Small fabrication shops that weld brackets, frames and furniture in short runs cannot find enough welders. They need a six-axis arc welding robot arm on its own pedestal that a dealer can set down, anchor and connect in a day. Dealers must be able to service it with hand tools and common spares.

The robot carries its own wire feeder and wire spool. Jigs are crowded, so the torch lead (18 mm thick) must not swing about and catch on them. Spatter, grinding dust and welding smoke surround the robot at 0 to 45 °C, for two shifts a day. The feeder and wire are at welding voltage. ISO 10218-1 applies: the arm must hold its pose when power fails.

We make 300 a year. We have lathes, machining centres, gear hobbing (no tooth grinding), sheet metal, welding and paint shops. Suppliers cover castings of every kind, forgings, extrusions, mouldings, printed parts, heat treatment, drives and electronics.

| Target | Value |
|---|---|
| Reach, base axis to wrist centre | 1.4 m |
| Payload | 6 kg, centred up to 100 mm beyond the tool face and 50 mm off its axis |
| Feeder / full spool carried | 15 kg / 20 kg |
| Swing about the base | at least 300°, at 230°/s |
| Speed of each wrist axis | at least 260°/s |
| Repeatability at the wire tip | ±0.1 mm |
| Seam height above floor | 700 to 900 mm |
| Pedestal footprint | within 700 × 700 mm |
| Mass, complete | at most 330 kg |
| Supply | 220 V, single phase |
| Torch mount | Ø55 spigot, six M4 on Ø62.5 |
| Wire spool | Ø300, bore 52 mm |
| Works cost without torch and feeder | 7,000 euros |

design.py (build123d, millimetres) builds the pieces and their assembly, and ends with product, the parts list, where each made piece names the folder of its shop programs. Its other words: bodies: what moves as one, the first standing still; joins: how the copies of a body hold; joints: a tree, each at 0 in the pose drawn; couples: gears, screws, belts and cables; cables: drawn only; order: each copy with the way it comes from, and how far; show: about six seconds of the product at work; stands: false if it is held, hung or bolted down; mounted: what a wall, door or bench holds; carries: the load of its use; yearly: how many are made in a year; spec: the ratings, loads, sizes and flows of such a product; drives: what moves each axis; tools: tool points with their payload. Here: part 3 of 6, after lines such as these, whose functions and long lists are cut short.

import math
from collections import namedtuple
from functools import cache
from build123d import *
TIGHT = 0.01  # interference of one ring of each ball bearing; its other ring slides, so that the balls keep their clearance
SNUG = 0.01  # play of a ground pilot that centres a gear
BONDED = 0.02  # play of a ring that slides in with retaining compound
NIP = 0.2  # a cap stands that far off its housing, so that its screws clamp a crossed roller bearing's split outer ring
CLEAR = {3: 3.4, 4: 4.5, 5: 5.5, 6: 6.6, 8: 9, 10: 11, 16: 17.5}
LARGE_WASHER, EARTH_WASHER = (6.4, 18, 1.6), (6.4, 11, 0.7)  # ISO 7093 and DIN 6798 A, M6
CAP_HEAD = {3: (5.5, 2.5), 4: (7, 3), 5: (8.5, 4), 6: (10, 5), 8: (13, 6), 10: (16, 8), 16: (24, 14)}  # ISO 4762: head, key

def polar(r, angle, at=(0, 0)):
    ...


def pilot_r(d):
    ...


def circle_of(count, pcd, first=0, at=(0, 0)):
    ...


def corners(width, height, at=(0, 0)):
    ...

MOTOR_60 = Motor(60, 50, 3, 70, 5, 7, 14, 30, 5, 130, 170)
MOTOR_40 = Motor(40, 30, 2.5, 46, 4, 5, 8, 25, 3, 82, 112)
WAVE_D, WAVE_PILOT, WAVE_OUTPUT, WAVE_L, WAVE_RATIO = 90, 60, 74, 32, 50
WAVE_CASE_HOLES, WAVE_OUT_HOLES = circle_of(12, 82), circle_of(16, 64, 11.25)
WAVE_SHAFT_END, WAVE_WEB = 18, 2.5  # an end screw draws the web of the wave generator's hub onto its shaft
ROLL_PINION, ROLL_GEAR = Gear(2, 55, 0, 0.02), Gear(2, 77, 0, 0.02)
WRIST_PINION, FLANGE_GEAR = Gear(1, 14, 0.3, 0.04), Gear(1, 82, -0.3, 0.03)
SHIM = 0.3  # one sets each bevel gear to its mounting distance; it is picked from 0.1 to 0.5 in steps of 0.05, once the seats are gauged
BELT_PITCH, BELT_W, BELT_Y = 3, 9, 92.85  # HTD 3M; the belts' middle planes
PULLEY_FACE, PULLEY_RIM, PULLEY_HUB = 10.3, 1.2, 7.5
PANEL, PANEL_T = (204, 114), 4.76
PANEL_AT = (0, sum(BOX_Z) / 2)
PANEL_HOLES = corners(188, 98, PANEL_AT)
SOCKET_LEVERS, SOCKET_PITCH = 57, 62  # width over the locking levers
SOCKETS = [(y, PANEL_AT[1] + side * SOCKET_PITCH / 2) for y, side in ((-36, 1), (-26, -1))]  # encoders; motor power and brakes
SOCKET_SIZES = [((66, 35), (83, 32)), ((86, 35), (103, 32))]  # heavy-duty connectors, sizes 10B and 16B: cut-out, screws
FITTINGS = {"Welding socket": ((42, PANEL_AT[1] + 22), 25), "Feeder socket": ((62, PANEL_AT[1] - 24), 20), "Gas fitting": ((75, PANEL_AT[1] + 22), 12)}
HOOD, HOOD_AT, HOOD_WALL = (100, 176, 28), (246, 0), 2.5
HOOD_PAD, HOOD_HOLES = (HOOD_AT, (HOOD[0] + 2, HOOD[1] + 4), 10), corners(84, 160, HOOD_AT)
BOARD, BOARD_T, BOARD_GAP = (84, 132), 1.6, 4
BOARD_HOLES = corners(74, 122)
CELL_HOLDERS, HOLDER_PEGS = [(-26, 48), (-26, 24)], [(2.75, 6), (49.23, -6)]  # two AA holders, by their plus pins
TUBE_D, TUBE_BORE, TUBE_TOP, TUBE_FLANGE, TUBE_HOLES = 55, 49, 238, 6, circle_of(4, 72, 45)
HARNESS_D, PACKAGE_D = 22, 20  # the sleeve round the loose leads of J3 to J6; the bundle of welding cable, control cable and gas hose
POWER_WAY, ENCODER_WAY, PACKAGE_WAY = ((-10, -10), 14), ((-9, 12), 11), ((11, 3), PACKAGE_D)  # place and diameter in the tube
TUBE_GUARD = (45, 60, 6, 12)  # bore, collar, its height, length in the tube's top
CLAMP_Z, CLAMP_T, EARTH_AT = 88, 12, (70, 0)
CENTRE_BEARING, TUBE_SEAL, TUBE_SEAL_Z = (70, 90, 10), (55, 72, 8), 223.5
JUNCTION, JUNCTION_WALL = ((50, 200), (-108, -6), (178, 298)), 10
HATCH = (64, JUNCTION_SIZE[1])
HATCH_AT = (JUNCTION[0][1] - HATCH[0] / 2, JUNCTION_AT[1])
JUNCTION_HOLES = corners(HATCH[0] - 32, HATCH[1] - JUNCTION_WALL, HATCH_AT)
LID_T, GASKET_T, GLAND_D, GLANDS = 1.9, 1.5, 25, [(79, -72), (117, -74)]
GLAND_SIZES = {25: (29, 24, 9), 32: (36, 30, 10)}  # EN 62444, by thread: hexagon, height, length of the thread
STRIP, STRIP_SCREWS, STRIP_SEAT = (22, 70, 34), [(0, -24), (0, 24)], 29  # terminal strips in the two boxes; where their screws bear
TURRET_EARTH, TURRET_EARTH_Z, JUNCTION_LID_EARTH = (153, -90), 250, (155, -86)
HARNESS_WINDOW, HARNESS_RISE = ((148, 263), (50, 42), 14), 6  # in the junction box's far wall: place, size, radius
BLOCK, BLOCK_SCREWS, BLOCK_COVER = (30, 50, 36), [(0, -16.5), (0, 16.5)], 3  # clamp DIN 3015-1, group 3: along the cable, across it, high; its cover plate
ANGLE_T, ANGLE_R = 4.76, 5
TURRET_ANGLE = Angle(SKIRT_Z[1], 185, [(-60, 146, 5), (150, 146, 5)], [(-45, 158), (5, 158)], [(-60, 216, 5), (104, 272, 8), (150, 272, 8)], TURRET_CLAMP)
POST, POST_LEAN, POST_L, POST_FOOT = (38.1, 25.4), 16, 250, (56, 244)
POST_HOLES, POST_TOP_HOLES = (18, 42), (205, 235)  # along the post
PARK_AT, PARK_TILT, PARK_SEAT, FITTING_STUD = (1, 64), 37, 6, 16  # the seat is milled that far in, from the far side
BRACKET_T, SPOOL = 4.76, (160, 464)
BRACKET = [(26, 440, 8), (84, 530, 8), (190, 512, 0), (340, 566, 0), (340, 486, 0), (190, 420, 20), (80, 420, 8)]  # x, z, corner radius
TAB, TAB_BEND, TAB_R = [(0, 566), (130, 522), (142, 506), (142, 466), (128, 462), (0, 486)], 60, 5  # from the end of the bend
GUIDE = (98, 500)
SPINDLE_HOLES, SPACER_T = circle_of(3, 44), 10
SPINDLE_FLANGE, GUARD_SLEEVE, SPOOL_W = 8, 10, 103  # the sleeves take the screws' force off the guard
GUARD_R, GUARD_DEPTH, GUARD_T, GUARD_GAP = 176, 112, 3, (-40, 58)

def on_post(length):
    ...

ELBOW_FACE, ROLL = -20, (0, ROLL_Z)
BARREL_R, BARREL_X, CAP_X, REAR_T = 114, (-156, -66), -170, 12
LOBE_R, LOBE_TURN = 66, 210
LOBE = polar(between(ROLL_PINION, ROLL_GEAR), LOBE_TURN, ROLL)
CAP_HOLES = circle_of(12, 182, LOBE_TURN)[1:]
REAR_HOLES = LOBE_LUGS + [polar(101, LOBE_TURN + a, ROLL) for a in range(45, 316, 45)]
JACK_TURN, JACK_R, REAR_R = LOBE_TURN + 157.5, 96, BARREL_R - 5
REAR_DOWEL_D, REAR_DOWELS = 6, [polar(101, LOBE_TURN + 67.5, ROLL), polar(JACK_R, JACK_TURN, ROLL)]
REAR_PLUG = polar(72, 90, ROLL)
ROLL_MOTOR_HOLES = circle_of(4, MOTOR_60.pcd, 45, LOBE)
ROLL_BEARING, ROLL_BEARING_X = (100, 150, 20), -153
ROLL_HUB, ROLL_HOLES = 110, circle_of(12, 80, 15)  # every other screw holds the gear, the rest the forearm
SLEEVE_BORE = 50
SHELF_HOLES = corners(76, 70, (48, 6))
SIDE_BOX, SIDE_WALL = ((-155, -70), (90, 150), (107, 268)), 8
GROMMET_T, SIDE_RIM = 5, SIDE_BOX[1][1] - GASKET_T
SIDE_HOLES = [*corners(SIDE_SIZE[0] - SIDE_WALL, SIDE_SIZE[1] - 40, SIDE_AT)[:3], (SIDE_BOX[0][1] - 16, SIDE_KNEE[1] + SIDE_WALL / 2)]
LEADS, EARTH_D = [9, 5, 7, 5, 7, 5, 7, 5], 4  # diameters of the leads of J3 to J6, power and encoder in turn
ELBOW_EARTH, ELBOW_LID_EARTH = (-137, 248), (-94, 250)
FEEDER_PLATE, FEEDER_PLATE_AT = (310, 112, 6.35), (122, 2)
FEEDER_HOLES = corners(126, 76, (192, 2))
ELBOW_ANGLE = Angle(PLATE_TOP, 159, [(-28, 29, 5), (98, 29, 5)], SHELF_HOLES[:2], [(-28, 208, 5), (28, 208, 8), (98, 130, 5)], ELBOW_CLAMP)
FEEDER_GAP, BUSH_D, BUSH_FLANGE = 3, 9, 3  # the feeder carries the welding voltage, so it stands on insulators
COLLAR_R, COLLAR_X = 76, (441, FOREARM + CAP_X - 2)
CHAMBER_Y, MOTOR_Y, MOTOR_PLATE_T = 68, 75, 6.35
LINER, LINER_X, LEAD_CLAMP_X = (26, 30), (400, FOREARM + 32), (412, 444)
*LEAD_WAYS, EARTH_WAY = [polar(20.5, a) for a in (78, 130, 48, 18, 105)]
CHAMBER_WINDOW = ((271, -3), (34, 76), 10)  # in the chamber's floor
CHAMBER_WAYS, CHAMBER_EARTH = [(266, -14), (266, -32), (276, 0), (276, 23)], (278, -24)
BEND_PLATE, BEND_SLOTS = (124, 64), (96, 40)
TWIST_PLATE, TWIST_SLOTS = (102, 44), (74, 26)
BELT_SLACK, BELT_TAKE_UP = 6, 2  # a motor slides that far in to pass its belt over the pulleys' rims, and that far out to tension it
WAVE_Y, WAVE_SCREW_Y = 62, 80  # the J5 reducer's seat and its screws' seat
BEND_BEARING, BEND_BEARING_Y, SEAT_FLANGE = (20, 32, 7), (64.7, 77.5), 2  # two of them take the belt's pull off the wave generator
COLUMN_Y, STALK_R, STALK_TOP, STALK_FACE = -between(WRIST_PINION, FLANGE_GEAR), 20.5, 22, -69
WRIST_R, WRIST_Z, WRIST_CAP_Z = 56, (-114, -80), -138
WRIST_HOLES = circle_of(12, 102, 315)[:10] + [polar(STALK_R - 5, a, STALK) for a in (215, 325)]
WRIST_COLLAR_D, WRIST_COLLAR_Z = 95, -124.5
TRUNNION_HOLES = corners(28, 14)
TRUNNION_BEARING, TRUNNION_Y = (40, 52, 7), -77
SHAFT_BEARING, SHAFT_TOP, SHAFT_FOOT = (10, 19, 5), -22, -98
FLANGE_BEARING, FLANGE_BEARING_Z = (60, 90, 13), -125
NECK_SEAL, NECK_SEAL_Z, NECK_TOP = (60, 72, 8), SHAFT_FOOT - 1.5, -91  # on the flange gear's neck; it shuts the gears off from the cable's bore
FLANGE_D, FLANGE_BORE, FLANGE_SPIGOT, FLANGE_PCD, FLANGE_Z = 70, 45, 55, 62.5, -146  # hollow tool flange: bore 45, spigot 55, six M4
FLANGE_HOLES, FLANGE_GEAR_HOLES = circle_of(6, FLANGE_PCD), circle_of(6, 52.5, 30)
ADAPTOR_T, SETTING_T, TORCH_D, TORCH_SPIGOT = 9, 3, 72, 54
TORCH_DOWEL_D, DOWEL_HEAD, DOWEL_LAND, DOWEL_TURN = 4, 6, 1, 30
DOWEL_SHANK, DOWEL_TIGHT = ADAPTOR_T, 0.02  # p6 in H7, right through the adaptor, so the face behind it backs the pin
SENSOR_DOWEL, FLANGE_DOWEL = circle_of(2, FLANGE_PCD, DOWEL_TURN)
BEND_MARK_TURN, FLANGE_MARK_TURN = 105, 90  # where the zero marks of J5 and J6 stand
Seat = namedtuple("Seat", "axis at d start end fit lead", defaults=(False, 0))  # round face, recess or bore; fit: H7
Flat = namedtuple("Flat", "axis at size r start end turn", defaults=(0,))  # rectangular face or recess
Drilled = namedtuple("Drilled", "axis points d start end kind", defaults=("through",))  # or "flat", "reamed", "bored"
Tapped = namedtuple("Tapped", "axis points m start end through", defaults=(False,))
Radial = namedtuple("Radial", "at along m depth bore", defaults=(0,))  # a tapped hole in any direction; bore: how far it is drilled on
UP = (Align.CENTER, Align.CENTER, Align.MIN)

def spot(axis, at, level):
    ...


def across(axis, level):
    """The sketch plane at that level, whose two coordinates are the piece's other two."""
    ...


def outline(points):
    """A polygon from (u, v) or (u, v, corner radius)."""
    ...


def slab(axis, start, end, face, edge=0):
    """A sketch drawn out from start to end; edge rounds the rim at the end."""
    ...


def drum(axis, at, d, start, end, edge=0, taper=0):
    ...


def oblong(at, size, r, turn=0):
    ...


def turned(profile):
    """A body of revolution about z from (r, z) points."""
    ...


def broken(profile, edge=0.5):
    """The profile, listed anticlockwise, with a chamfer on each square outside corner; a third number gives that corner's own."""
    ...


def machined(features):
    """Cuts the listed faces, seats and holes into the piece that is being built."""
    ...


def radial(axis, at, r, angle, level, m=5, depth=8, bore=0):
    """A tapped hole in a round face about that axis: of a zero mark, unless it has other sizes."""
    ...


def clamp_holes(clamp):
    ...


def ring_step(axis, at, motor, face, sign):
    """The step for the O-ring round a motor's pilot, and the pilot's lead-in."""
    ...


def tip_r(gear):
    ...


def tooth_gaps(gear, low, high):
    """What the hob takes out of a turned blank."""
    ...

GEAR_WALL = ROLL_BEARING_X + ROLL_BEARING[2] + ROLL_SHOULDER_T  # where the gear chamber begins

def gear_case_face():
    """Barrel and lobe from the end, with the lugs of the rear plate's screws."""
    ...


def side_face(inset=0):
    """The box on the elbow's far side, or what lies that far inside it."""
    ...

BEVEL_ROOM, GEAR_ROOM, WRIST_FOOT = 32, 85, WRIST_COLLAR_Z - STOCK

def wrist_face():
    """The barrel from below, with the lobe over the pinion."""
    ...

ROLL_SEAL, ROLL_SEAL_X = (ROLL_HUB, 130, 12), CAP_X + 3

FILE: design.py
ROLL_CAP = broken([(ROLL_HUB / 2 + 1.5, CAP_X), (BARREL_R, CAP_X, 2), (BARREL_R, BARREL_X[0] - NIP), (pilot_r(ROLL_BEARING[1]), BARREL_X[0] - NIP), (pilot_r(ROLL_BEARING[1]), ROLL_BEARING_X),
                   (ROLL_SEAL[1] / 2, ROLL_BEARING_X, 1), (ROLL_SEAL[1] / 2, ROLL_SEAL_X), (ROLL_HUB / 2 + 1.5, ROLL_SEAL_X)])
CAP_MARK = polar(COLLAR_R + 8, LOBE_TURN)
ROLL_CAP_CUTS = [Drilled("z", CAP_HOLES, CLEAR[8], CAP_X, BARREL_X[0]), Tapped("z", [CAP_MARK], 5, CAP_X, CAP_X + 8)]


def make_roll_cap():
    with BuildPart() as cap:
        add(turned(ROLL_CAP))
        machined(ROLL_CAP_CUTS)
    return cap.part


ROLL_NOSE, ROLL_BACK = CAP_X - 5, ROLL_BEARING_X + ROLL_BEARING[2]
ROLL_GEAR_NOSE = ROLL_BACK - 6
ROLL_TAIL = ROLL_GEAR_NOSE - 0.5
ROLL_SHAFT = broken([(SLEEVE_BORE / 2, ROLL_NOSE, 1), (pilot_r(ROLL_HUB), ROLL_NOSE), (pilot_r(ROLL_HUB), ROLL_BEARING_X), (ROLL_BEARING[0] / 2, ROLL_BEARING_X), (ROLL_BEARING[0] / 2, ROLL_TAIL),
                     (TUBE_D / 2, ROLL_TAIL), (TUBE_D / 2, ROLL_BEARING_X), (SLEEVE_BORE / 2, ROLL_BEARING_X)])
ROLL_SHAFT_CUTS = [Drilled("z", ROLL_HOLES[::2], CLEAR[6], ROLL_TAIL, ROLL_NOSE), Tapped("z", ROLL_HOLES[1::2], 6, ROLL_TAIL, ROLL_TAIL - 15)]


def make_roll_shaft():
    with BuildPart() as shaft:
        add(turned(ROLL_SHAFT))
        machined(ROLL_SHAFT_CUTS)
    return shaft.part


SLEEVE_END = BARREL_X[1] + REAR_T + 8
ROLL_SLEEVE = broken([(SLEEVE_BORE / 2, ROLL_BEARING_X), (TUBE_D / 2 + 0.045, ROLL_BEARING_X), (TUBE_D / 2 + 0.045, SLEEVE_END, 0.8), (SLEEVE_BORE / 2, SLEEVE_END, 0.8)])


def make_roll_sleeve():
    with BuildPart() as sleeve:
        add(turned(ROLL_SLEEVE))
    return sleeve.part


ROLL_TEETH, ROLL_GEAR_WEB, ROLL_PILOT_R = (GEAR_WALL + 3, GEAR_WALL + 21), ROLL_BACK + 13, (ROLL_BEARING[0] - SNUG) / 2
ROLL_GEAR_BLANK = broken([(TUBE_D / 2 + 0.5, ROLL_GEAR_NOSE), (ROLL_PILOT_R, ROLL_GEAR_NOSE), (ROLL_PILOT_R, ROLL_BACK), (56, ROLL_BACK), (56, ROLL_TEETH[0]), (tip_r(ROLL_GEAR), ROLL_TEETH[0]),
                          (tip_r(ROLL_GEAR), ROLL_TEETH[1]), (66, ROLL_TEETH[1]), (66, ROLL_TEETH[0] + 6), (47, ROLL_TEETH[0] + 6), (47, ROLL_GEAR_WEB), (TUBE_D / 2 + 0.5, ROLL_GEAR_WEB)])
ROLL_GEAR_CUTS = [Drilled("z", ROLL_HOLES[::2], 11, ROLL_GEAR_WEB, ROLL_GEAR_NOSE), Drilled("z", ROLL_HOLES[1::2], CLEAR[6], ROLL_GEAR_WEB, ROLL_GEAR_NOSE)]


def make_roll_gear():
    with BuildPart() as gear:
        add(turned(ROLL_GEAR_BLANK))
        add(tooth_gaps(ROLL_GEAR, *ROLL_TEETH), mode=Mode.SUBTRACT)
        machined(ROLL_GEAR_CUTS)
    return gear.part


WAVE_FACE_X = BARREL_X[1] - WAVE_L
ROLL_PINION_TEETH, ROLL_PINION_WEB = (ROLL_TEETH[0] - 1, ROLL_TEETH[1] + 1), WAVE_FACE_X - 6
ROLL_PINION_BLANK = broken([(12, ROLL_PINION_WEB), (40, ROLL_PINION_WEB), (40, ROLL_PINION_TEETH[0]), (tip_r(ROLL_PINION), ROLL_PINION_TEETH[0]), (tip_r(ROLL_PINION), ROLL_PINION_TEETH[1]), (47, ROLL_PINION_TEETH[1]),
                            (47, WAVE_FACE_X + 2), (WAVE_OUTPUT / 2, WAVE_FACE_X + 2), (WAVE_OUTPUT / 2, WAVE_FACE_X), (12, WAVE_FACE_X)])
ROLL_PINION_CUTS = [Drilled("z", WAVE_OUT_HOLES, CLEAR[3], WAVE_FACE_X, ROLL_PINION_WEB)]


def make_roll_pinion():
    with BuildPart() as pinion:
        add(turned(ROLL_PINION_BLANK))
        add(tooth_gaps(ROLL_PINION, *ROLL_PINION_TEETH), mode=Mode.SUBTRACT)
        machined(ROLL_PINION_CUTS)
    return pinion.part


WAVE_SPIGOT = 2.5
PULLEY_Y = BELT_Y - PULLEY_FACE / 2 - PULLEY_RIM  # the inner rim
BEND_JOURNAL_R, BEND_SEAT_R = (BEND_BEARING[0] + TIGHT) / 2, BEND_BEARING[1] / 2
BEND_SHAFT_END, BEND_COLLAR = WAVE_Y - WAVE_SHAFT_END, (BEND_BEARING_Y[0] + BEND_BEARING[2], BEND_BEARING_Y[1])
BEND_SHAFT = broken([(0, BEND_SHAFT_END), (6.99, BEND_SHAFT_END), (6.99, BEND_BEARING_Y[0]), (BEND_JOURNAL_R, BEND_BEARING_Y[0]), (BEND_JOURNAL_R, BEND_COLLAR[0]), (11.5, BEND_COLLAR[0]),
                     (11.5, BEND_COLLAR[1]), (BEND_JOURNAL_R, BEND_COLLAR[1]), (BEND_JOURNAL_R, PULLEY_Y), (6.99, PULLEY_Y), (6.99, 106), (0, 106)])
KEY, SMALL_KEY, KEY_Y, SMALL_KEY_Y = (5, 16, 3), (2, 10, 1.2), (54, 96), 100  # DIN 6885 A: width, length, depth in the shaft


def keyseat(key, shaft, z):
    return Flat("x", (0, z), key[:2], key[0] / 2 - 0.01, shaft / 2 + 0.1, shaft / 2 - key[2])


BEND_SHAFT_CUTS = [keyseat(KEY, MOTOR_60.shaft, y) for y in KEY_Y]
BEND_SHAFT_THREAD = Tapped("z", [(0, 0)], 5, BEND_SHAFT_END, BEND_SHAFT_END + 12)


def make_bend_shaft():
    with BuildPart() as shaft:
        add(turned(BEND_SHAFT))
        machined([*BEND_SHAFT_CUTS, BEND_SHAFT_THREAD])
    return shaft.part


# The outer rings slide in, and are shut in between the seat's shoulder and the reducer's case.
SEAT_FOOT, SEAT_TOP, SEAT_SHOULDER, SEAT_NOSE = WAVE_Y + WAVE_SPIGOT + 0.5, WAVE_SCREW_Y + SEAT_FLANGE, BEND_BEARING_Y[1] + BEND_BEARING[2], PULLEY_Y - 0.5
BEARING_SEAT = broken([(BEND_SEAT_R, SEAT_FOOT), (pilot_r(WAVE_PILOT), SEAT_FOOT), (pilot_r(WAVE_PILOT), WAVE_SCREW_Y), (46, WAVE_SCREW_Y, 0.3), (46, SEAT_TOP, 0.3), (21, SEAT_TOP), (21, SEAT_NOSE),
                       (14.5, SEAT_NOSE, 0.3), (14.5, SEAT_SHOULDER, 0.3), (BEND_SEAT_R, SEAT_SHOULDER)])
BEARING_SEAT_CUTS = [Drilled("z", WAVE_CASE_HOLES, CLEAR[4], SEAT_TOP, WAVE_SCREW_Y)]


def make_bearing_seat():
    with BuildPart() as seat:
        add(turned(BEARING_SEAT))
        machined(BEARING_SEAT_CUTS)
    return seat.part


# The trunnion and the twist shaft have their z along -y.
SMALL_BEARING, SMALL_BEARING_Z = (8, 19, 6), (70.5, 87)  # the second stands in the pulley's recess, under the belt
PINION_SHIM_Z, PINION_SHIM_BORE = SMALL_BEARING_Z[0] + SMALL_BEARING[2], 13  # the bevel pinion's shim lies behind the first one's outer ring
TRUNNION_FACE, TRUNNION_END, TRUNNION_SEAT, TRUNNION_NOSE = 85.5, SMALL_BEARING_Z[1] + SMALL_BEARING[2], 80, 24
TRUNNION_R, SMALL_SEAT_R = TRUNNION_BEARING[0] / 2 - BONDED, (SMALL_BEARING[1] - TIGHT) / 2

TRUNNION = broken([(SMALL_SEAT_R, -STALK_FACE - 2.5), (pilot_r(22), -STALK_FACE - 2.5), (pilot_r(22), -STALK_FACE), (TRUNNION_R, -STALK_FACE), (TRUNNION_R, TRUNNION_BEARING[2] - TRUNNION_Y),
                   (22, TRUNNION_BEARING[2] - TRUNNION_Y), (22, TRUNNION_FACE), (TRUNNION_NOSE / 2, TRUNNION_FACE), (TRUNNION_NOSE / 2, TRUNNION_END), (SMALL_SEAT_R, TRUNNION_END),
                   (SMALL_SEAT_R, SMALL_BEARING_Z[1]), (8.5, SMALL_BEARING_Z[1]), (8.5, PINION_SHIM_Z + SHIM), (SMALL_SEAT_R, PINION_SHIM_Z + SHIM)], 0.3)
TRUNNION_CUTS = [Drilled("z", TRUNNION_HOLES, 6, TRUNNION_FACE, TRUNNION_SEAT, "flat"), Drilled("z", TRUNNION_HOLES, CLEAR[3], TRUNNION_SEAT, -STALK_FACE)]


def make_trunnion():
    with BuildPart() as trunnion:
        add(turned(TRUNNION))
        machined(TRUNNION_CUTS)
    return trunnion.part


# Stock bevel gears: bore, hub, back face from the apex, nose that bears on the inner ring, cross pin and its place
BEVEL_PINION, BEVEL_WHEEL = (6, 12, SMALL_BEARING_Z[0] + COLUMN_Y, 10.4, 2, 19), (8, 16, -SHAFT_TOP - 1, 12.6, 3, 16)
PINION_PIN_Z, WHEEL_PIN_Z = BEVEL_PINION[5] - COLUMN_Y, -BEVEL_WHEEL[5]


def pin_hole(bevel, z):
    return Drilled("x", [(0, z)], bevel[4], bevel[0] / 2 + 0.2, -bevel[0] / 2 - 0.2)


TWIST_SHAFT_CUTS = [keyseat(SMALL_KEY, SMALL_BEARING[0], SMALL_KEY_Y), pin_hole(BEVEL_PINION, PINION_PIN_Z)]
TWIST_SHAFT = broken([(0, 60), (2.99, 60), (2.99, SMALL_BEARING_Z[0]), (4, SMALL_BEARING_Z[0]), (4, 106), (0, 106)], 0.3)


def make_twist_shaft():
    with BuildPart() as shaft:
        add(turned(TWIST_SHAFT))
        machined(TWIST_SHAFT_CUTS)
    return shaft.part


SPUR_Z = (FLANGE_BEARING_Z + FLANGE_BEARING[2] + 2, SHAFT_FOOT - 2)
JOURNAL_R, SHANK_R, JOURNAL_TOP = (SHAFT_BEARING[0] + TIGHT) / 2, (SHAFT_BEARING[0] - BONDED) / 2, SHAFT_FOOT + SHAFT_BEARING[2] + 1  # the lower bearing slides down the shank to its journal
WRIST_SHAFT = broken([(0, SPUR_Z[0] - 1), (tip_r(WRIST_PINION), SPUR_Z[0] - 1), (tip_r(WRIST_PINION), SPUR_Z[1]), (5.9, SPUR_Z[1]), (5.9, SHAFT_FOOT, 0), (JOURNAL_R, SHAFT_FOOT),
                      (JOURNAL_R, JOURNAL_TOP, 0), (SHANK_R, JOURNAL_TOP), (SHANK_R, SHAFT_TOP + 1), (3.99, SHAFT_TOP + 1), (3.99, -8), (0, -8)], 0.3)
WRIST_SHAFT_CUTS = [pin_hole(BEVEL_WHEEL, WHEEL_PIN_Z)]


def make_wrist_shaft():
    with BuildPart() as shaft:
        add(turned(WRIST_SHAFT))
        add(tooth_gaps(WRIST_PINION, SPUR_Z[0] - 1, SPUR_Z[1]), mode=Mode.SUBTRACT)
        machined(WRIST_SHAFT_CUTS)
    return shaft.part


SPACER_Z = (SHAFT_FOOT + SHAFT_BEARING[2], SHAFT_TOP + 1 - SHAFT_BEARING[2])
BEARING_SPACER = broken([(7.94, SPACER_Z[0]), (9.4, SPACER_Z[0]), (9.4, SPACER_Z[1]), (7.94, SPACER_Z[1])], 0.3)


def make_bearing_spacer():
    with BuildPart() as spacer:
        add(turned(BEARING_SPACER))
    return spacer.part


RING_TOP, FLANGE_PILOT_R = FLANGE_BEARING_Z + FLANGE_BEARING[2], (FLANGE_BEARING[0] - SNUG) / 2
FLANGE_GEAR_BLANK = broken([(FLANGE_BORE / 2, RING_TOP - 3), (FLANGE_PILOT_R, RING_TOP - 3), (FLANGE_PILOT_R, RING_TOP), (FLANGE_D / 2, RING_TOP), (FLANGE_D / 2, SPUR_Z[0]),
                            (tip_r(FLANGE_GEAR), SPUR_Z[0]), (tip_r(FLANGE_GEAR), SPUR_Z[1]), (NECK_SEAL[0] / 2, SPUR_Z[1]), (NECK_SEAL[0] / 2, NECK_TOP, 1), (FLANGE_BORE / 2, NECK_TOP)], 0.3)
FLANGE_GEAR_CUTS = [Drilled("z", FLANGE_GEAR_HOLES, CLEAR[3], NECK_TOP, RING_TOP - 3)]


def make_flange_gear():
    with BuildPart() as gear:
        add(turned(FLANGE_GEAR_BLANK))
        add(tooth_gaps(FLANGE_GEAR, *SPUR_Z), mode=Mode.SUBTRACT)
        machined(FLANGE_GEAR_CUTS)
    return gear.part


FLANGE_TOP = RING_TOP - 3.5
TOOL_FLANGE = broken([(FLANGE_BORE / 2, FLANGE_Z - 3), (pilot_r(FLANGE_SPIGOT), FLANGE_Z - 3), (pilot_r(FLANGE_SPIGOT), FLANGE_Z), (FLANGE_D / 2, FLANGE_Z), (FLANGE_D / 2, FLANGE_BEARING_Z),
                      (FLANGE_BEARING[0] / 2, FLANGE_BEARING_Z), (FLANGE_BEARING[0] / 2, FLANGE_TOP), (FLANGE_BORE / 2, FLANGE_TOP)])
FLANGE_MARK = radial("z", (0, 0), FLANGE_D / 2, FLANGE_MARK_TURN, (FLANGE_Z + WRIST_CAP_Z) / 2, 3, 6)
TOOL_FLANGE_CUTS = [Tapped("z", FLANGE_GEAR_HOLES, 3, FLANGE_TOP, FLANGE_TOP - 11.5), Tapped("z", FLANGE_HOLES, 4, FLANGE_Z, FLANGE_Z + 10),
                    Drilled("z", [FLANGE_DOWEL], TORCH_DOWEL_D, FLANGE_Z, FLANGE_Z + DOWEL_HEAD + 1, "reamed"), FLANGE_MARK]


def make_tool_flange():
    with BuildPart() as flange:
        add(turned(TOOL_FLANGE))
        machined(TOOL_FLANGE_CUTS)
    return flange.part


ADAPTOR_Z = FLANGE_Z - ADAPTOR_T
SENSOR_Z, ADAPTOR_SEAT = ADAPTOR_Z - SETTING_T, ADAPTOR_Z + 4.2
SPIGOT_END = ADAPTOR_Z - 19
TORCH_ADAPTOR = broken([(15, SPIGOT_END), (pilot_r(TORCH_SPIGOT), SPIGOT_END, 1), (pilot_r(TORCH_SPIGOT), ADAPTOR_Z), (TORCH_D / 2, ADAPTOR_Z, 0.3), (TORCH_D / 2, FLANGE_Z),
                        (FLANGE_SPIGOT / 2, FLANGE_Z), (FLANGE_SPIGOT / 2, FLANGE_Z - 3.5), (15, FLANGE_Z - 3.5)])
SENSOR_HOLES = [radial("z", (0, 0), TORCH_SPIGOT / 2, a, SENSOR_Z - 9, 5, 9, 13) for a in (0, 120, 240)]  # three screws hold the shock sensor on the spigot; their holes are drilled on into the bore
SENSOR_WALL = 4  # under their heads
TORCH_ADAPTOR_CUTS = [Drilled("z", FLANGE_HOLES, 7.4, ADAPTOR_Z, ADAPTOR_SEAT, "flat"), Drilled("z", FLANGE_HOLES, CLEAR[4], ADAPTOR_SEAT, FLANGE_Z),
                      Drilled("z", [SENSOR_DOWEL, FLANGE_DOWEL], TORCH_DOWEL_D, ADAPTOR_Z, FLANGE_Z, "reamed through"), *SENSOR_HOLES]


def relief(d, low, high):
    return turned([(d / 2, low), (d / 2 + 2, low), (d / 2 + 2, high), (d / 2, high)])


def make_torch_adaptor():
    with BuildPart() as adaptor:
        add(turned(TORCH_ADAPTOR))
        machined(TORCH_ADAPTOR_CUTS)
    return adaptor.part


SETTING_RING = broken([(TORCH_SPIGOT / 2 + 0.1, SENSOR_Z), (TORCH_D / 2 + 0.3, SENSOR_Z), (TORCH_D / 2 + 0.3, ADAPTOR_Z), (TORCH_SPIGOT / 2 + 0.1, ADAPTOR_Z)], 0.3)
SETTING_RING_CUTS = [Drilled("z", [SENSOR_DOWEL], TORCH_DOWEL_D + 0.2, ADAPTOR_Z, SENSOR_Z)]


def make_setting_ring():
    """The shock sensor seats on it."""
    with BuildPart() as ring:
        add(turned(SETTING_RING))
        machined(SETTING_RING_CUTS)
    return ring.part


SPOOL_SPACER = broken([(10, 0), (31, 0), (31, SPACER_T), (10, SPACER_T)])
SPOOL_SPACER_CUTS = [Drilled("z", SPINDLE_HOLES, CLEAR[6], SPACER_T, 0)]


def make_spool_spacer():
    with BuildPart() as spacer:
        add(turned(SPOOL_SPACER))
        machined(SPOOL_SPACER_CUTS)
    return spacer.part


GUIDE_HOLE, GUIDE_PLATE_T, GUIDE_FLANGE = GLAND_D + 0.4, 3, 3
GUIDE_THREAD, GUIDE_RELIEF = (-15, -4), (GLAND_D - 2.4, -4, 0)  # M25 x 1.5, with a lock nut behind the guide plate
WIRE_GUIDE = broken([(4, GUIDE_THREAD[0]), (GLAND_D / 2, GUIDE_THREAD[0], 1.2), (GLAND_D / 2, 0), (25, 0), (25, GUIDE_FLANGE, 1), (4, GUIDE_FLANGE, 2.5)])
WIRE_GUIDE_CUTS = [Tapped("z", [(0, 0)], 10, GUIDE_THREAD[0], GUIDE_FLANGE, True)]


def make_wire_guide():
    """The wire runs in at its flange; the conduit's fitting screws in from behind."""
    with BuildPart() as guide:
        add(turned(WIRE_GUIDE))
        add(relief(*GUIDE_RELIEF), mode=Mode.SUBTRACT)
        machined(WIRE_GUIDE_CUTS)
    return guide.part


# ================================================================ milled pieces
REAR_FACE = BARREL_X[1] + REAR_T
WAVE_REAR_HOLES = [(y + LOBE[0], z + LOBE[1]) for y, z in WAVE_CASE_HOLES]
MESH_JACK = radial("x", ROLL, REAR_R, JACK_TURN, BARREL_X[1] + REAR_T / 2, 5, REAR_R - JACK_R, REAR_R - JACK_R + 2)
REAR_PLATE_CUTS = [
    Seat("x", ROLL, TUBE_SEAL[1], REAR_FACE, REAR_FACE - TUBE_SEAL[2], True, 0.8),
    Seat("x", ROLL, TUBE_D + 5, REAR_FACE - TUBE_SEAL[2], BARREL_X[1]),
    Seat("x", LOBE, MOTOR_60.pilot, BARREL_X[1], REAR_FACE, True),
    *ring_step("x", LOBE, MOTOR_60, REAR_FACE, -1),
    Tapped("x", [REAR_PLUG], 12, REAR_FACE, BARREL_X[1], True),
    Drilled("x", REAR_HOLES, 5.8, REAR_FACE, BARREL_X[1]),  # ISO 273 coarse, for the plate's swing
    Drilled("x", WAVE_REAR_HOLES, CLEAR[4], REAR_FACE, BARREL_X[1]),
    Drilled("x", REAR_DOWELS[:1], REAR_DOWEL_D, REAR_FACE, BARREL_X[1], "reamed through"),
    Drilled("x", REAR_DOWELS[1:], REAR_DOWEL_D + 1, REAR_FACE, BARREL_X[1]),
    Tapped("x", ROLL_MOTOR_HOLES, 5, REAR_FACE, BARREL_X[1], True),
    Seat("x", LOBE, WAVE_PILOT, BARREL_X[1], BARREL_X[1] + WAVE_SPIGOT + 0.5, True, 0.5),
    MESH_JACK,
]


def make_rear_plate():
    with BuildPart() as plate:
        with BuildSketch(across("x", BARREL_X[1])):
            add(gear_case_face())
        extrude(amount=REAR_T)
        machined(REAR_PLATE_CUTS)
    return plate.part


FLANGE_SEAL, FLANGE_SEAL_Z = (FLANGE_D, 82, 7), WRIST_CAP_Z + 2
WRIST_CAP_TOP = WRIST_Z[0] - NIP
WRIST_CAP_MARK = Tapped("z", [polar(45, FLANGE_MARK_TURN)], 3, WRIST_CAP_Z, WRIST_CAP_Z + 6)
WRIST_CAP_CUTS = [
    Seat("z", (0, 0), WRIST_COLLAR_D, WRIST_CAP_TOP, FLANGE_BEARING_Z, True, 0.5),
    Seat("z", (0, 0), FLANGE_SEAL[1], FLANGE_BEARING_Z, FLANGE_SEAL_Z, True, 0.5),
    Seat("z", (0, 0), FLANGE_D + 2, FLANGE_SEAL_Z, WRIST_CAP_Z),
    Drilled("z", WRIST_HOLES, CLEAR[4], WRIST_CAP_TOP, WRIST_CAP_Z),
    WRIST_CAP_MARK,
]


def make_wrist_cap():
    with BuildPart() as cap:
        with BuildSketch(Plane.XY.offset(WRIST_CAP_Z)):
            add(wrist_face())
        extrude(amount=WRIST_CAP_TOP - WRIST_CAP_Z)
        machined(WRIST_CAP_CUTS)
    return cap.part


PARK_WAY = Vector(spot("y", polar(1, 180 - PARK_TILT), 0))
PARK_EDGE = Vector(POST[0] / 2, *PARK_AT)
PARK_HOLE, PARK_POCKET = Radial(tuple(PARK_EDGE + PARK_WAY * PARK_SEAT), tuple(PARK_WAY), 10, FITTING_STUD + 3), PARK_EDGE + PARK_WAY * (PARK_SEAT - 14)
POST_CUTS = [Drilled("y", [(0, s) for s in POST_HOLES], CLEAR[10], -POST[1] / 2, POST[1] / 2), Tapped("y", [(0, s) for s in POST_TOP_HOLES], 8, -POST[1] / 2, 18 - POST[1] / 2),
             Flat("y", (PARK_POCKET.X, PARK_POCKET.Z), (28, 25), 4, POST[1] / 2, PARK_AT[0] - 9.5, -PARK_TILT), PARK_HOLE]


def make_spool_post():
    with BuildPart() as post:
        Box(*POST, POST_L, align=UP)
        machined(POST_CUTS)
    return post.part


# ================================================================ sheet
def about(points, centre):
    return [(u - centre[0], v - centre[1]) for u, v in points]


def sheet(size, thickness, r, holes, windows=()):
    """A flat blank about its middle; holes: (diameter, places); windows: (size, corner radius, places)."""
    with BuildPart() as blank:
        with BuildSketch():
            RectangleRounded(*size, r)
            for d, places in holes:
                with Locations(*places):
                    Circle(d / 2, mode=Mode.SUBTRACT)
            for window, corner, places in windows:
                with Locations(*places):
                    if corner:
                        RectangleRounded(*window, corner, mode=Mode.SUBTRACT)
                    else:
                        SlotOverall(*window, mode=Mode.SUBTRACT)
        extrude(amount=thickness)
    return blank.part


def drilled_sheet(blank, cuts):
    with BuildPart() as plate:
        add(blank)
        machined(cuts)
    return plate.part


SQUEEZE = 0.8  # rubber bushes and grommets are this much larger all round than their holes


def bush(face, slit, plain=(), thickness=CLAMP_T):
    """Rubber with a hole for each cable, and a slit outward where the cable can't be threaded before its plug goes on; holes: (place, diameter)."""
    with BuildPart() as rubber:
        with BuildSketch():
            add(face)
            for at, d in (*slit, *plain):
                with Locations(at):
                    Circle(d / 2, mode=Mode.SUBTRACT)
            for at, _ in slit:
                with Locations(Location(at, math.degrees(math.atan2(*at[::-1])))):
                    Rectangle(60, 3, align=(Align.MIN, Align.CENTER), mode=Mode.SUBTRACT)
        extrude(amount=thickness)
    return rubber.part


def grommet(window, thickness, slit, plain=()):
    centre, size, r = window
    local = lambda ways: [(about([at], centre)[0], d) for at, d in ways]
    return bush(oblong((0, 0), [s + 2 * SQUEEZE for s in size], r + SQUEEZE), local(slit), local(plain), thickness)


def disc(d):
    with BuildSketch() as face:
        Circle(d / 2 + SQUEEZE)
    return face.sketch


def make_cable_clamp():
    """In the foot of the cable tube: it keeps the two trunks and the welding package off the tube's edge, and lets them turn."""
    return bush(disc(TUBE_BORE), [(at, d + 2) for at, d in (POWER_WAY, ENCODER_WAY, PACKAGE_WAY)])


def make_lead_clamp():
    """Two of them in the forearm's collar carry the liner, and take the twist of J4 off the plugs."""
    return bush(disc(SLEEVE_BORE + 4), [*zip(LEAD_WAYS, LEADS[4:]), (EARTH_WAY, EARTH_D)], [((0, 0), LINER[1] - 0.6)])


def make_chamber_grommet():
    """It shuts the wrist's motors and belts off from the arc."""
    return grommet(CHAMBER_WINDOW, GROMMET_T, [], [*zip(CHAMBER_WAYS, LEADS[4:]), (CHAMBER_EARTH, EARTH_D)])


def make_junction_grommet():
    x, z = HARNESS_WINDOW[0]
    return grommet(HARNESS_WINDOW, CLAMP_T, [((x, z + HARNESS_RISE), HARNESS_D)])


SOCKET_HOLES = [p for at, (_, pitch) in zip(SOCKETS, SOCKET_SIZES) for p in corners(*pitch, at)]
CONNECTOR_PLATE_CUTS = [Tapped("z", about(SOCKET_HOLES, PANEL_AT), 4, PANEL_T, 0, True)]


def connector_plate_blank():
    holes = [(CLEAR[5], about(PANEL_HOLES, PANEL_AT)), *[(d + 0.4, about([at], PANEL_AT)) for at, d in FITTINGS.values()]]
    return sheet(PANEL, PANEL_T, 6, holes, [(cut, 2, about([at], PANEL_AT)) for at, (cut, _) in zip(SOCKETS, SOCKET_SIZES)])


def make_connector_plate():
    return drilled_sheet(connector_plate_blank(), CONNECTOR_PLATE_CUTS)


def make_junction_lid():
    return sheet(HATCH, LID_T, 10, [(CLEAR[4], about(JUNCTION_HOLES, HATCH_AT)), (CLEAR[6], about([JUNCTION_LID_EARTH], HATCH_AT))])


def make_junction_gasket():
    return sheet(HATCH, GASKET_T, 10, [(CLEAR[4], about(JUNCTION_HOLES, HATCH_AT))], [([side - 2 * JUNCTION_WALL for side in HATCH], 6, [(0, 0)])])


def make_elbow_lid():
    with BuildPart() as lid:
        with BuildSketch():
            add(side_face())
            with Locations(*SIDE_HOLES):
                Circle(CLEAR[4] / 2, mode=Mode.SUBTRACT)
            with Locations(ELBOW_LID_EARTH):
                Circle(CLEAR[6] / 2, mode=Mode.SUBTRACT)
        extrude(amount=LID_T)
    return lid.part


def make_elbow_gasket():
    with BuildPart() as gasket:
        with BuildSketch():
            add(side_face())
            add(side_face(SIDE_WALL), mode=Mode.SUBTRACT)
            with Locations(*SIDE_HOLES):
                Circle(CLEAR[4] / 2, mode=Mode.SUBTRACT)
        extrude(amount=GASKET_T)
    return gasket.part


def angle_bend(angle):
    """The axis of a bracket's bend: y, and z over its underside."""
    return angle.face - ANGLE_T - ANGLE_R, ANGLE_T + ANGLE_R


def angle_foot(angle):
    y = angle_bend(angle)[0]
    with BuildSketch() as face:
        add(outline([(angle.foot[0][0], y), *angle.foot, (angle.foot[-1][0], y)]))
        with Locations(*angle.holes):
            Circle(CLEAR[8] / 2, mode=Mode.SUBTRACT)
    return face.sketch


def angle_upright(angle):
    """From the end of the bend."""
    root = angle.level + angle_bend(angle)[1]
    return outline([(angle.foot[0][0], 0), (angle.foot[-1][0], 0), *((x, z - root, r) for x, z, r in angle.upright[::-1])])


def angle_cuts(angle):
    return [Tapped("y", about(clamp_holes(angle.clamp), (0, angle.level)), 6, angle.face, angle.face - ANGLE_T, True)]


def angle_bracket(angle):
    y, z = angle_bend(angle)
    with BuildPart() as bracket:
        extrude(angle_foot(angle), amount=ANGLE_T, dir=(0, 0, 1))
        revolve(bracket.faces().sort_by(Axis.Y)[-1], Axis((0, y, z), (1, 0, 0)), 90)
        with BuildSketch(across("y", angle.face)):
            with Locations((0, z)):
                add(angle_upright(angle))
        extrude(amount=ANGLE_T, dir=(0, -1, 0))
        machined(angle_cuts(angle))
    return bracket.part


def make_turret_bracket():
    return angle_bracket(TURRET_ANGLE)


def make_elbow_bracket():
    return angle_bracket(ELBOW_ANGLE)


def make_feeder_plate():
    return sheet(FEEDER_PLATE[:2], FEEDER_PLATE[2], 5, [(CLEAR[8], about(SHELF_HOLES, FEEDER_PLATE_AT)), (BUSH_D + 0.4, about(FEEDER_HOLES, FEEDER_PLATE_AT))])


def motor_holes(motor, turn=0):
    return circle_of(2 if motor == MOTOR_40 else 4, motor.pcd, 45 + turn)


def motor_plate_blank(size, slots, motor):
    """The slots let the motor slide, to tension its belt."""
    return sheet(size, MOTOR_PLATE_T, 5, [(motor.pilot + 0.2, [(0, 0)])], [((CLEAR[4] + BELT_SLACK + BELT_TAKE_UP, CLEAR[4]), 0, corners(*slots, ((BELT_SLACK - BELT_TAKE_UP) / 2, 0)))])


def motor_plate_cuts(motor):
    return [Tapped("z", motor_holes(motor, 90), motor.screw, MOTOR_PLATE_T, 0, True)]


def make_bend_motor_plate():
    return drilled_sheet(motor_plate_blank(BEND_PLATE, BEND_SLOTS, MOTOR_60), motor_plate_cuts(MOTOR_60))


def make_twist_motor_plate():
    return drilled_sheet(motor_plate_blank(TWIST_PLATE, TWIST_SLOTS, MOTOR_40), motor_plate_cuts(MOTOR_40))


# The bracket lies in its own XY as seen from -y; its tab is bent up.
BEND_X = BRACKET[3][0]
TAB_PLACE = Location((BEND_X, 0, BRACKET_T + TAB_R), (0, -TAB_BEND, 0)) * Location((0, 0, -BRACKET_T - TAB_R))
SPOOL_HOLES = [(x + SPOOL[0], z + SPOOL[1]) for x, z in SPINDLE_HOLES]


def bracket_face():
    with BuildSketch() as face:
        add(outline(BRACKET[::-1]))
        with Locations(*[on_post(s) for s in POST_TOP_HOLES]):
            Circle(CLEAR[8] / 2, mode=Mode.SUBTRACT)
        with Locations(*SPOOL_HOLES):
            Circle(CLEAR[6] / 2, mode=Mode.SUBTRACT)
    return face.sketch


def make_spool_bracket():
    with BuildPart() as bracket:
        extrude(bracket_face(), amount=BRACKET_T, dir=(0, 0, 1))
        revolve(bracket.faces().sort_by(Axis.X)[-1], Axis((BEND_X, 0, BRACKET_T + TAB_R), (0, -1, 0)), TAB_BEND)
        with BuildSketch(Plane(TAB_PLACE)):
            add(outline(TAB[::-1]))
            with Locations(GUIDE):
                Circle(GUIDE_HOLE / 2, mode=Mode.SUBTRACT)
        extrude(amount=BRACKET_T)
    return bracket.part


GUIDE_PLATE = [(62, 463, 4), (146, 460, 6), (146, 508, 6), (132, 526, 6), (62, 549, 4)]


def make_guide_plate():
    """Insulates the wire guide's nut from the bracket."""
    with BuildPart() as plate:
        with BuildSketch():
            add(outline([(x - GUIDE[0], z - GUIDE[1], r) for x, z, r in GUIDE_PLATE]))
            Circle(GUIDE_HOLE / 2, mode=Mode.SUBTRACT)
        extrude(amount=GUIDE_PLATE_T)
    return plate.part


def make_guard_back():
    with BuildPart() as back:
        with BuildSketch():
            Circle(GUARD_R)
            with Locations(*SPINDLE_HOLES):
                Circle(GUARD_SLEEVE / 2 + 0.2, mode=Mode.SUBTRACT)
        extrude(amount=GUARD_T)
    return back.part


GUARD_WRAP = 360 - (GUARD_GAP[1] - GUARD_GAP[0])


def make_guard_band():
    with BuildPart() as band:
        with BuildSketch(Plane.XZ):
            with Locations((GUARD_R - GUARD_T, 0)):
                Rectangle(GUARD_T, GUARD_DEPTH - GUARD_T, align=(Align.MIN, Align.MIN))
        revolve(axis=Axis.Z, revolution_arc=GUARD_WRAP)
    return band.part


# ================================================================ battery board and its hood
HOOD_SEAT = 3


def hood_shape(wall):
    length, width, height = HOOD
    with BuildPart() as shape:
        with BuildSketch():
            RectangleRounded(length - 2 * wall, width - 2 * wall, 8 - wall)
        extrude(amount=height - wall, taper=1.5)
        fillet(shape.faces().sort_by(Axis.Z)[-1].edges(), 4 - wall)
    return shape.part


def hood_room():
    with BuildPart() as room:
        add(hood_shape(HOOD_WALL))
        with Locations(*about(HOOD_HOLES, HOOD_AT)):
            Cone(6.2, 6.8, HOOD[2], align=UP, mode=Mode.SUBTRACT)
    return max(room.solids(), key=lambda solid: solid.volume)


def make_battery_hood():
    with BuildPart() as hood:
        add(hood_shape(0))
        add(hood_room(), mode=Mode.SUBTRACT)
        with Locations(*[(x, y, HOOD_SEAT) for x, y in about(HOOD_HOLES, HOOD_AT)]):
            Cone(3.8, 4.4, HOOD[2] - HOOD_SEAT, align=UP, mode=Mode.SUBTRACT)
            Cylinder(CLEAR[4] / 2, 2 * HOOD_SEAT, mode=Mode.SUBTRACT)
    return hood.part


def make_battery_board():
    with BuildPart() as board:
        with BuildSketch():
            Rectangle(*BOARD)
            with Locations(*BOARD_HOLES):
                Circle(1.6, mode=Mode.SUBTRACT)
            with Locations(*CELL_HOLDERS):
                with Locations(*HOLDER_PEGS):
                    Circle(1.32, mode=Mode.SUBTRACT)
        extrude(amount=BOARD_T)
    return board.part


# ================================================================ bought: fasteners, bearings, seals
def hexagon(flats, start, end):
    with BuildPart() as prism:
        with BuildSketch(Plane.XY.offset(start)):
            RegularPolygon(flats / 2, 6, major_radius=False)
        extrude(amount=end - start)
    return prism.part


@cache
def make_cap_screw(m, length):
    head, key = CAP_HEAD[m]
    with BuildPart() as screw:
        add(turned([(0, -length), (m * 0.4, -length), (m / 2, m * 0.1 - length), (m / 2, 0), (head / 2, 0), (head / 2, m * 0.9), (head / 2 - m * 0.1, m), (0, m)]))
        add(hexagon(key, m * 0.45, m), mode=Mode.SUBTRACT)
    return screw.part


@cache
def make_set_screw(m, length):
    with BuildPart() as screw:
        add(turned([(0, -length), (m * 0.35, -length), (m / 2, m * 0.15 - length), (m / 2, 0), (0, 0)]))
        add(hexagon(m / 2, -length * 0.4, 0), mode=Mode.SUBTRACT)
    return screw.part


def make_earth_nut():  # ISO 4032, M6
    with BuildPart() as nut:
        add(hexagon(10, 0, 5.2))
        Hole(3)
    return nut.part


def make_serrated_washer():
    with BuildPart() as washer:
        add(make_bush(*EARTH_WASHER))
        with PolarLocations(EARTH_WASHER[1] / 2, 12):
            Box(2, 0.6, 2, mode=Mode.SUBTRACT)
    return washer.part


def make_grease_plug():  # DIN 908, M12 x 1.5
    with BuildPart() as plug:
        add(turned([(0, -12), (5, -12), (6, -11), (6, 0), (8.5, 0), (8.5, 3), (0, 3)]))
        add(hexagon(6, -4, 3), mode=Mode.SUBTRACT)
    return plug.part


def make_taper_plug():  # DIN 906, M12 x 1.5; flush, with sealant in its thread
    with BuildPart() as plug:
        add(turned([(0, -10), (5, -10), (6, -9), (6, -1), (5, 0), (0, 0)]))
        add(hexagon(6, -5, 0), mode=Mode.SUBTRACT)
    return plug.part


def make_dowel(d, length):
    return turned(broken([(0, 0), (d / 2, 0), (d / 2, length), (0, length)], d / 10))


def make_diamond_pin(d=TORCH_DOWEL_D, shank=DOWEL_SHANK, head=DOWEL_HEAD, width=DOWEL_LAND):
    """Its shank lies under z = 0; its head bears on two lands of that width, toward +y and -y."""
    r, head_r, lead = (d + DOWEL_TIGHT) / 2, pilot_r(d), d / 8
    with BuildPart() as pin:
        add(turned(broken([(0, -shank), (r, -shank), (r, 0, 0), (head_r, 0), (head_r, head), (0, head)], lead)))
        with BuildSketch():
            Circle(r + 1)
            land = (width / 2, math.sqrt(head_r**2 - width**2 / 4))
            apex = land[1] + land[0] * math.tan(math.radians(60))
            waist = apex * math.tan(math.radians(30))
            add(outline([(waist, 0), (0, apex), (-waist, 0), (0, -apex)]), mode=Mode.SUBTRACT)
        extrude(amount=head, mode=Mode.SUBTRACT)
    return pin.part


SPRING_PINS = {2: (10, 0.4, 0.45), 3: (16, 0.6, 0.6)}  # ISO 8752, by diameter: length, wall, taper


def make_spring_pin(d):
    length, wall, taper = SPRING_PINS[d]
    with BuildPart() as pin:
        with Locations((0, 0, -length / 2)):
            Cylinder(d / 2, length)
            chamfer(pin.edges().filter_by(GeomType.CIRCLE), taper, wall / 2)
            Cylinder(d / 2 - wall, length, mode=Mode.SUBTRACT)
        with Locations((0, -d / 2, -length / 2)):
            Box(0.12 * d, d, length, mode=Mode.SUBTRACT)
    return pin.part


def make_key(size):
    with BuildPart() as key:
        with BuildSketch(Plane.YZ):
            SlotOverall(size[1] - 0.1, size[0], rotation=90)
        extrude(amount=size[0])
    return key.part


def make_bush(bore, d, length):
    return turned([(bore / 2, 0), (d / 2, 0), (d / 2, length), (bore / 2, length)])


def make_shim(bore, d):  # DIN 988, with its play
    return make_bush(bore + 0.1, d - 0.1, SHIM)


def make_insulating_bush():
    """Its flange lies under z = 0."""
    return turned([(3.2, -BUSH_FLANGE), (11, -BUSH_FLANGE), (11, 0), (BUSH_D / 2, 0), (BUSH_D / 2, 8.5), (3.2, 8.5)])


def make_ball_ring(size, outer, flange=0, race=0):
    """A ring of a ball bearing, standing on z = 0. flange: of a flanged bearing, at the top; race: its depth, where the balls are drawn, as a ridge on the inner ring."""
    bore, d, width = size
    split = bore / 2 + (d - bore) * 0.165
    ridge = lambda r: [(r, width / 2 - race, 0), (r + race, width / 2, 0), (r, width / 2 + race, 0)] if race else []
    if not outer:
        return turned([(bore / 2, 0), (split, 0), *ridge(split), (split, width), (bore / 2, width)])
    rim = [(d / 2, width - 1), (flange / 2, width - 1), (flange / 2, width)] if flange else [(d / 2, width)]
    return turned(broken([(split + 0.2, 0, 0), (d / 2, 0), *rim, (split + 0.2, width, 0), *ridge(split + 0.2)[::-1]], 0.3))


def make_roller_ring(size, outer):
    """A ring of a crossed roller bearing; the rollers are drawn as a ridge on the inner one."""
    bore, d, width = size
    p, h, c = (bore + d) / 4 - 0.4, width * 0.27, width / 2
    if outer:
        return turned(broken([(p + 0.25, 0, 0), (d / 2, 0), (d / 2, width), (p + 0.25, width, 0), (p + 0.25, c + h, 0), (p + 0.25 + h, c, 0), (p + 0.25, c - h, 0)], 0.6))
    return turned(broken([(bore / 2, 0), (p - 0.25, 0, 0), (p - 0.25, c - h, 0), (p + h - 0.25, c, 0), (p - 0.25, c + h, 0), (p - 0.25, width, 0), (bore / 2, width)], 0.6))

def make_lip_seal(size):
    bore, d, width = size
    return turned([(bore / 2 + 1, 0), (d / 2, 0), (d / 2, width), (d / 2 - 1.5, width), (d / 2 - 1.5, 1.8), (bore / 2 + 2.5, 1.8), (bore / 2 + 2.5, width - 1.5), (bore / 2 + 1, width - 1.5), (bore / 2 - 0.25, width - 3)])


def make_end_seal():
    """A rubber-covered cap over the bevel gears."""
    return turned(broken([(0, 5), (BEVEL_ROOM / 2 - 1.5, 5), (BEVEL_ROOM / 2 - 1.5, 0), (BEVEL_ROOM / 2, 0), (BEVEL_ROOM / 2, 7), (0, 7)]))


O_CORD, O_GROOVE = 2, (1.6, 2.8)  # cord; depth and width of its groove


FACE_RING = 45  # bore of the O-ring in a reducer's output face


def make_o_ring(bore, cord=O_CORD):
    with BuildPart() as ring:
        Torus((bore + cord) / 2, cord / 2)
    return ring.part


def grooved(r, z, side=1):
    """The O-ring groove in a pilot, as profile points going up; side -1: in a bore, going down."""
    depth, half = side * O_GROOVE[0], side * O_GROOVE[1] / 2
    return [(r, z - half), (r - depth, z - half), (r - depth, z + half), (r, z + half)]


def make_buffer(d, height, m, stud):
    with BuildPart() as buffer:
        add(drum("z", (0, 0), d, 0, height, 4))
        add(drum("z", (0, 0), m, 0, -stud))
    return buffer.part


def make_clip(d):
    """A rubber-lined clip for a conduit along y; its foot takes an M6 screw at the origin."""
    with BuildPart() as clip:
        with BuildSketch(Plane.XZ):
            with Locations((d / 2 + 10, d / 2 + 2)):
                Circle(d / 2 + 2)
            with Locations((-7, 0)):
                Rectangle(d / 2 + 17, 2, align=(Align.MIN, Align.MIN))
            with Locations((d / 2 + 10, d / 2 + 2)):
                Circle(d / 2, mode=Mode.SUBTRACT)
        extrude(amount=7.5, both=True)
        Cylinder(CLEAR[6] / 2, 6, mode=Mode.SUBTRACT)
    return clip.part


def make_block_clamp(d):
    """Two ribbed halves that their screws draw onto a cable along x; they are drawn as one."""
    with BuildPart() as clamp:
        add(sheet(BLOCK[:2], BLOCK[2], 3, [(CLEAR[6], BLOCK_SCREWS)]))
        add(drum("x", (0, BLOCK[2] / 2), d, -BLOCK[0], BLOCK[0]), mode=Mode.SUBTRACT)
        fillet(clamp.edges(Select.LAST).filter_by(GeomType.CIRCLE), 3)
    return clamp.part


def make_clamp_cover():
    return sheet(BLOCK[:2], BLOCK_COVER, 3, [(CLEAR[6], BLOCK_SCREWS)])


def make_tube_guard():
    bore, collar, height, length = TUBE_GUARD
    return turned([(bore / 2, -length, 1), (TUBE_BORE / 2 + 0.05, -length, 0.8), (TUBE_BORE / 2 + 0.05, 0), (collar / 2, 0), (collar / 2, height, 2), (bore / 2, height, 5)])


def make_fitting(d, collar, out, into, bore):
    """A round panel socket, union or gland: its collar on z = 0, its thread below."""
    with BuildPart() as fitting:
        add(turned([(bore / 2, -into), (d / 2, -into), (d / 2, 0), (d / 2 + 1, 0), (d / 2 + 1, out - 3), (d / 2 - 2, out), (bore / 2, out)]))
        add(hexagon(collar, 0, 5))
        Hole(bore / 2)
    return fitting.part


def make_gland(d, bore):
    return make_fitting(d, *GLAND_SIZES[d], bore)


def make_lock_nut(d):
    with BuildPart() as nut:
        add(hexagon(d + 5, -5, 0))
        Hole(d / 2)
    return nut.part


def make_ring_terminal():
    """Lies on z = 0, with its barrel along +x."""
    with BuildPart() as terminal:
        add(slab("z", 0, 1, oblong((3, 0), (18, 11), 5)))
        add(drum("x", (0, 3), 5.6, 9, 20))
        Cylinder(3.2, 4, mode=Mode.SUBTRACT)
    return terminal.part


def make_terminal_strip():
    with BuildPart() as strip:
        add(slab("z", 0, STRIP[2], oblong((0, 0), STRIP[:2], 2)))
        with Locations((0, 0, STRIP[2])):
            with GridLocations(14, 5.5, 2, 12):
                Hole(2, 3)
            with Locations(*STRIP_SCREWS):
                CounterBoreHole(CLEAR[4] / 2, 4, STRIP[2] - STRIP_SEAT)
    return strip.part


def make_multipole_socket(cut, pitch):
    """Bulkhead housing with its insert and its two locking levers."""
    length = cut[0]
    with BuildPart() as socket:
        add(slab("z", 0, 4, oblong((0, 0), (pitch[0] + 10, 43), 4)))
        add(slab("z", 0, 28, oblong((0, 0), (length + 6, 41), 5)))
        add(slab("z", -14, 0, oblong((0, 0), (length - 2, cut[1] - 2), 3)))
        add(slab("z", 16, 28, oblong((0, 0), (length - 1, 34), 3)), mode=Mode.SUBTRACT)
        add(slab("z", 10, 25, oblong((0, 0), (length - 16, 26), 2)))
        with Locations((0, 0, 25)):
            with GridLocations((length - 18) / 7, 4, 7, 6):
                Hole(1, 8)
        with BuildSketch(Plane.XY.offset(14)):
            RectangleRounded(length + 36, SOCKET_LEVERS, 6)
            RectangleRounded(length + 28, SOCKET_LEVERS - 8, 2, mode=Mode.SUBTRACT)
            Rectangle(length - 38, SOCKET_LEVERS, mode=Mode.SUBTRACT)
        extrude(amount=13)
        for x, y in corners(length - 24, 41):  # the levers' pins
            add(drum("y", (x, 20), 7, y * 0.9, math.copysign(SOCKET_LEVERS / 2 - 1, y)))
        with Locations(*corners(*pitch)):
            Cylinder(CLEAR[4] / 2, 10, mode=Mode.SUBTRACT)
    return socket.part


# ================================================================ bought: servo motors; the shaft points up from the flange on z = 0
PLUG_RISE, PLUG_REACH = 32, 89
END_THREAD, END_DEPTH, GEAR_WEB = {22: 8, 19: 6, 14: 5}, 18, 10  # DIN 332 centre holes by shaft; what the input gear's screw passes
MOTOR_SOCKETS = [(-86, 100, 28), (-190, 62, 24)]  # of the 130 flange: along the motor, top of the pedestal, thread


def motor_section(side, notch):
    with BuildSketch() as face:
        Rectangle(side, side)
        with Locations(*corners(side, side)):
            RectangleRounded(2 * notch, 2 * notch, notch * 0.45, mode=Mode.SUBTRACT)
    return face.sketch


def plug_levels(motor):
    return 14 - motor.body, 14 - motor.length


def rotor_profile(motor, gap):
    r, back, front = motor.side / 4 + gap, -motor.body * 0.85 - gap, gap - motor.flange - 6
    return [(0, back), (r, back), (r, front), (motor.shaft / 2 + gap, front), (motor.shaft / 2 + gap, motor.reach - 0.5), (motor.shaft / 2 - 0.5, motor.reach), (0, motor.reach)]
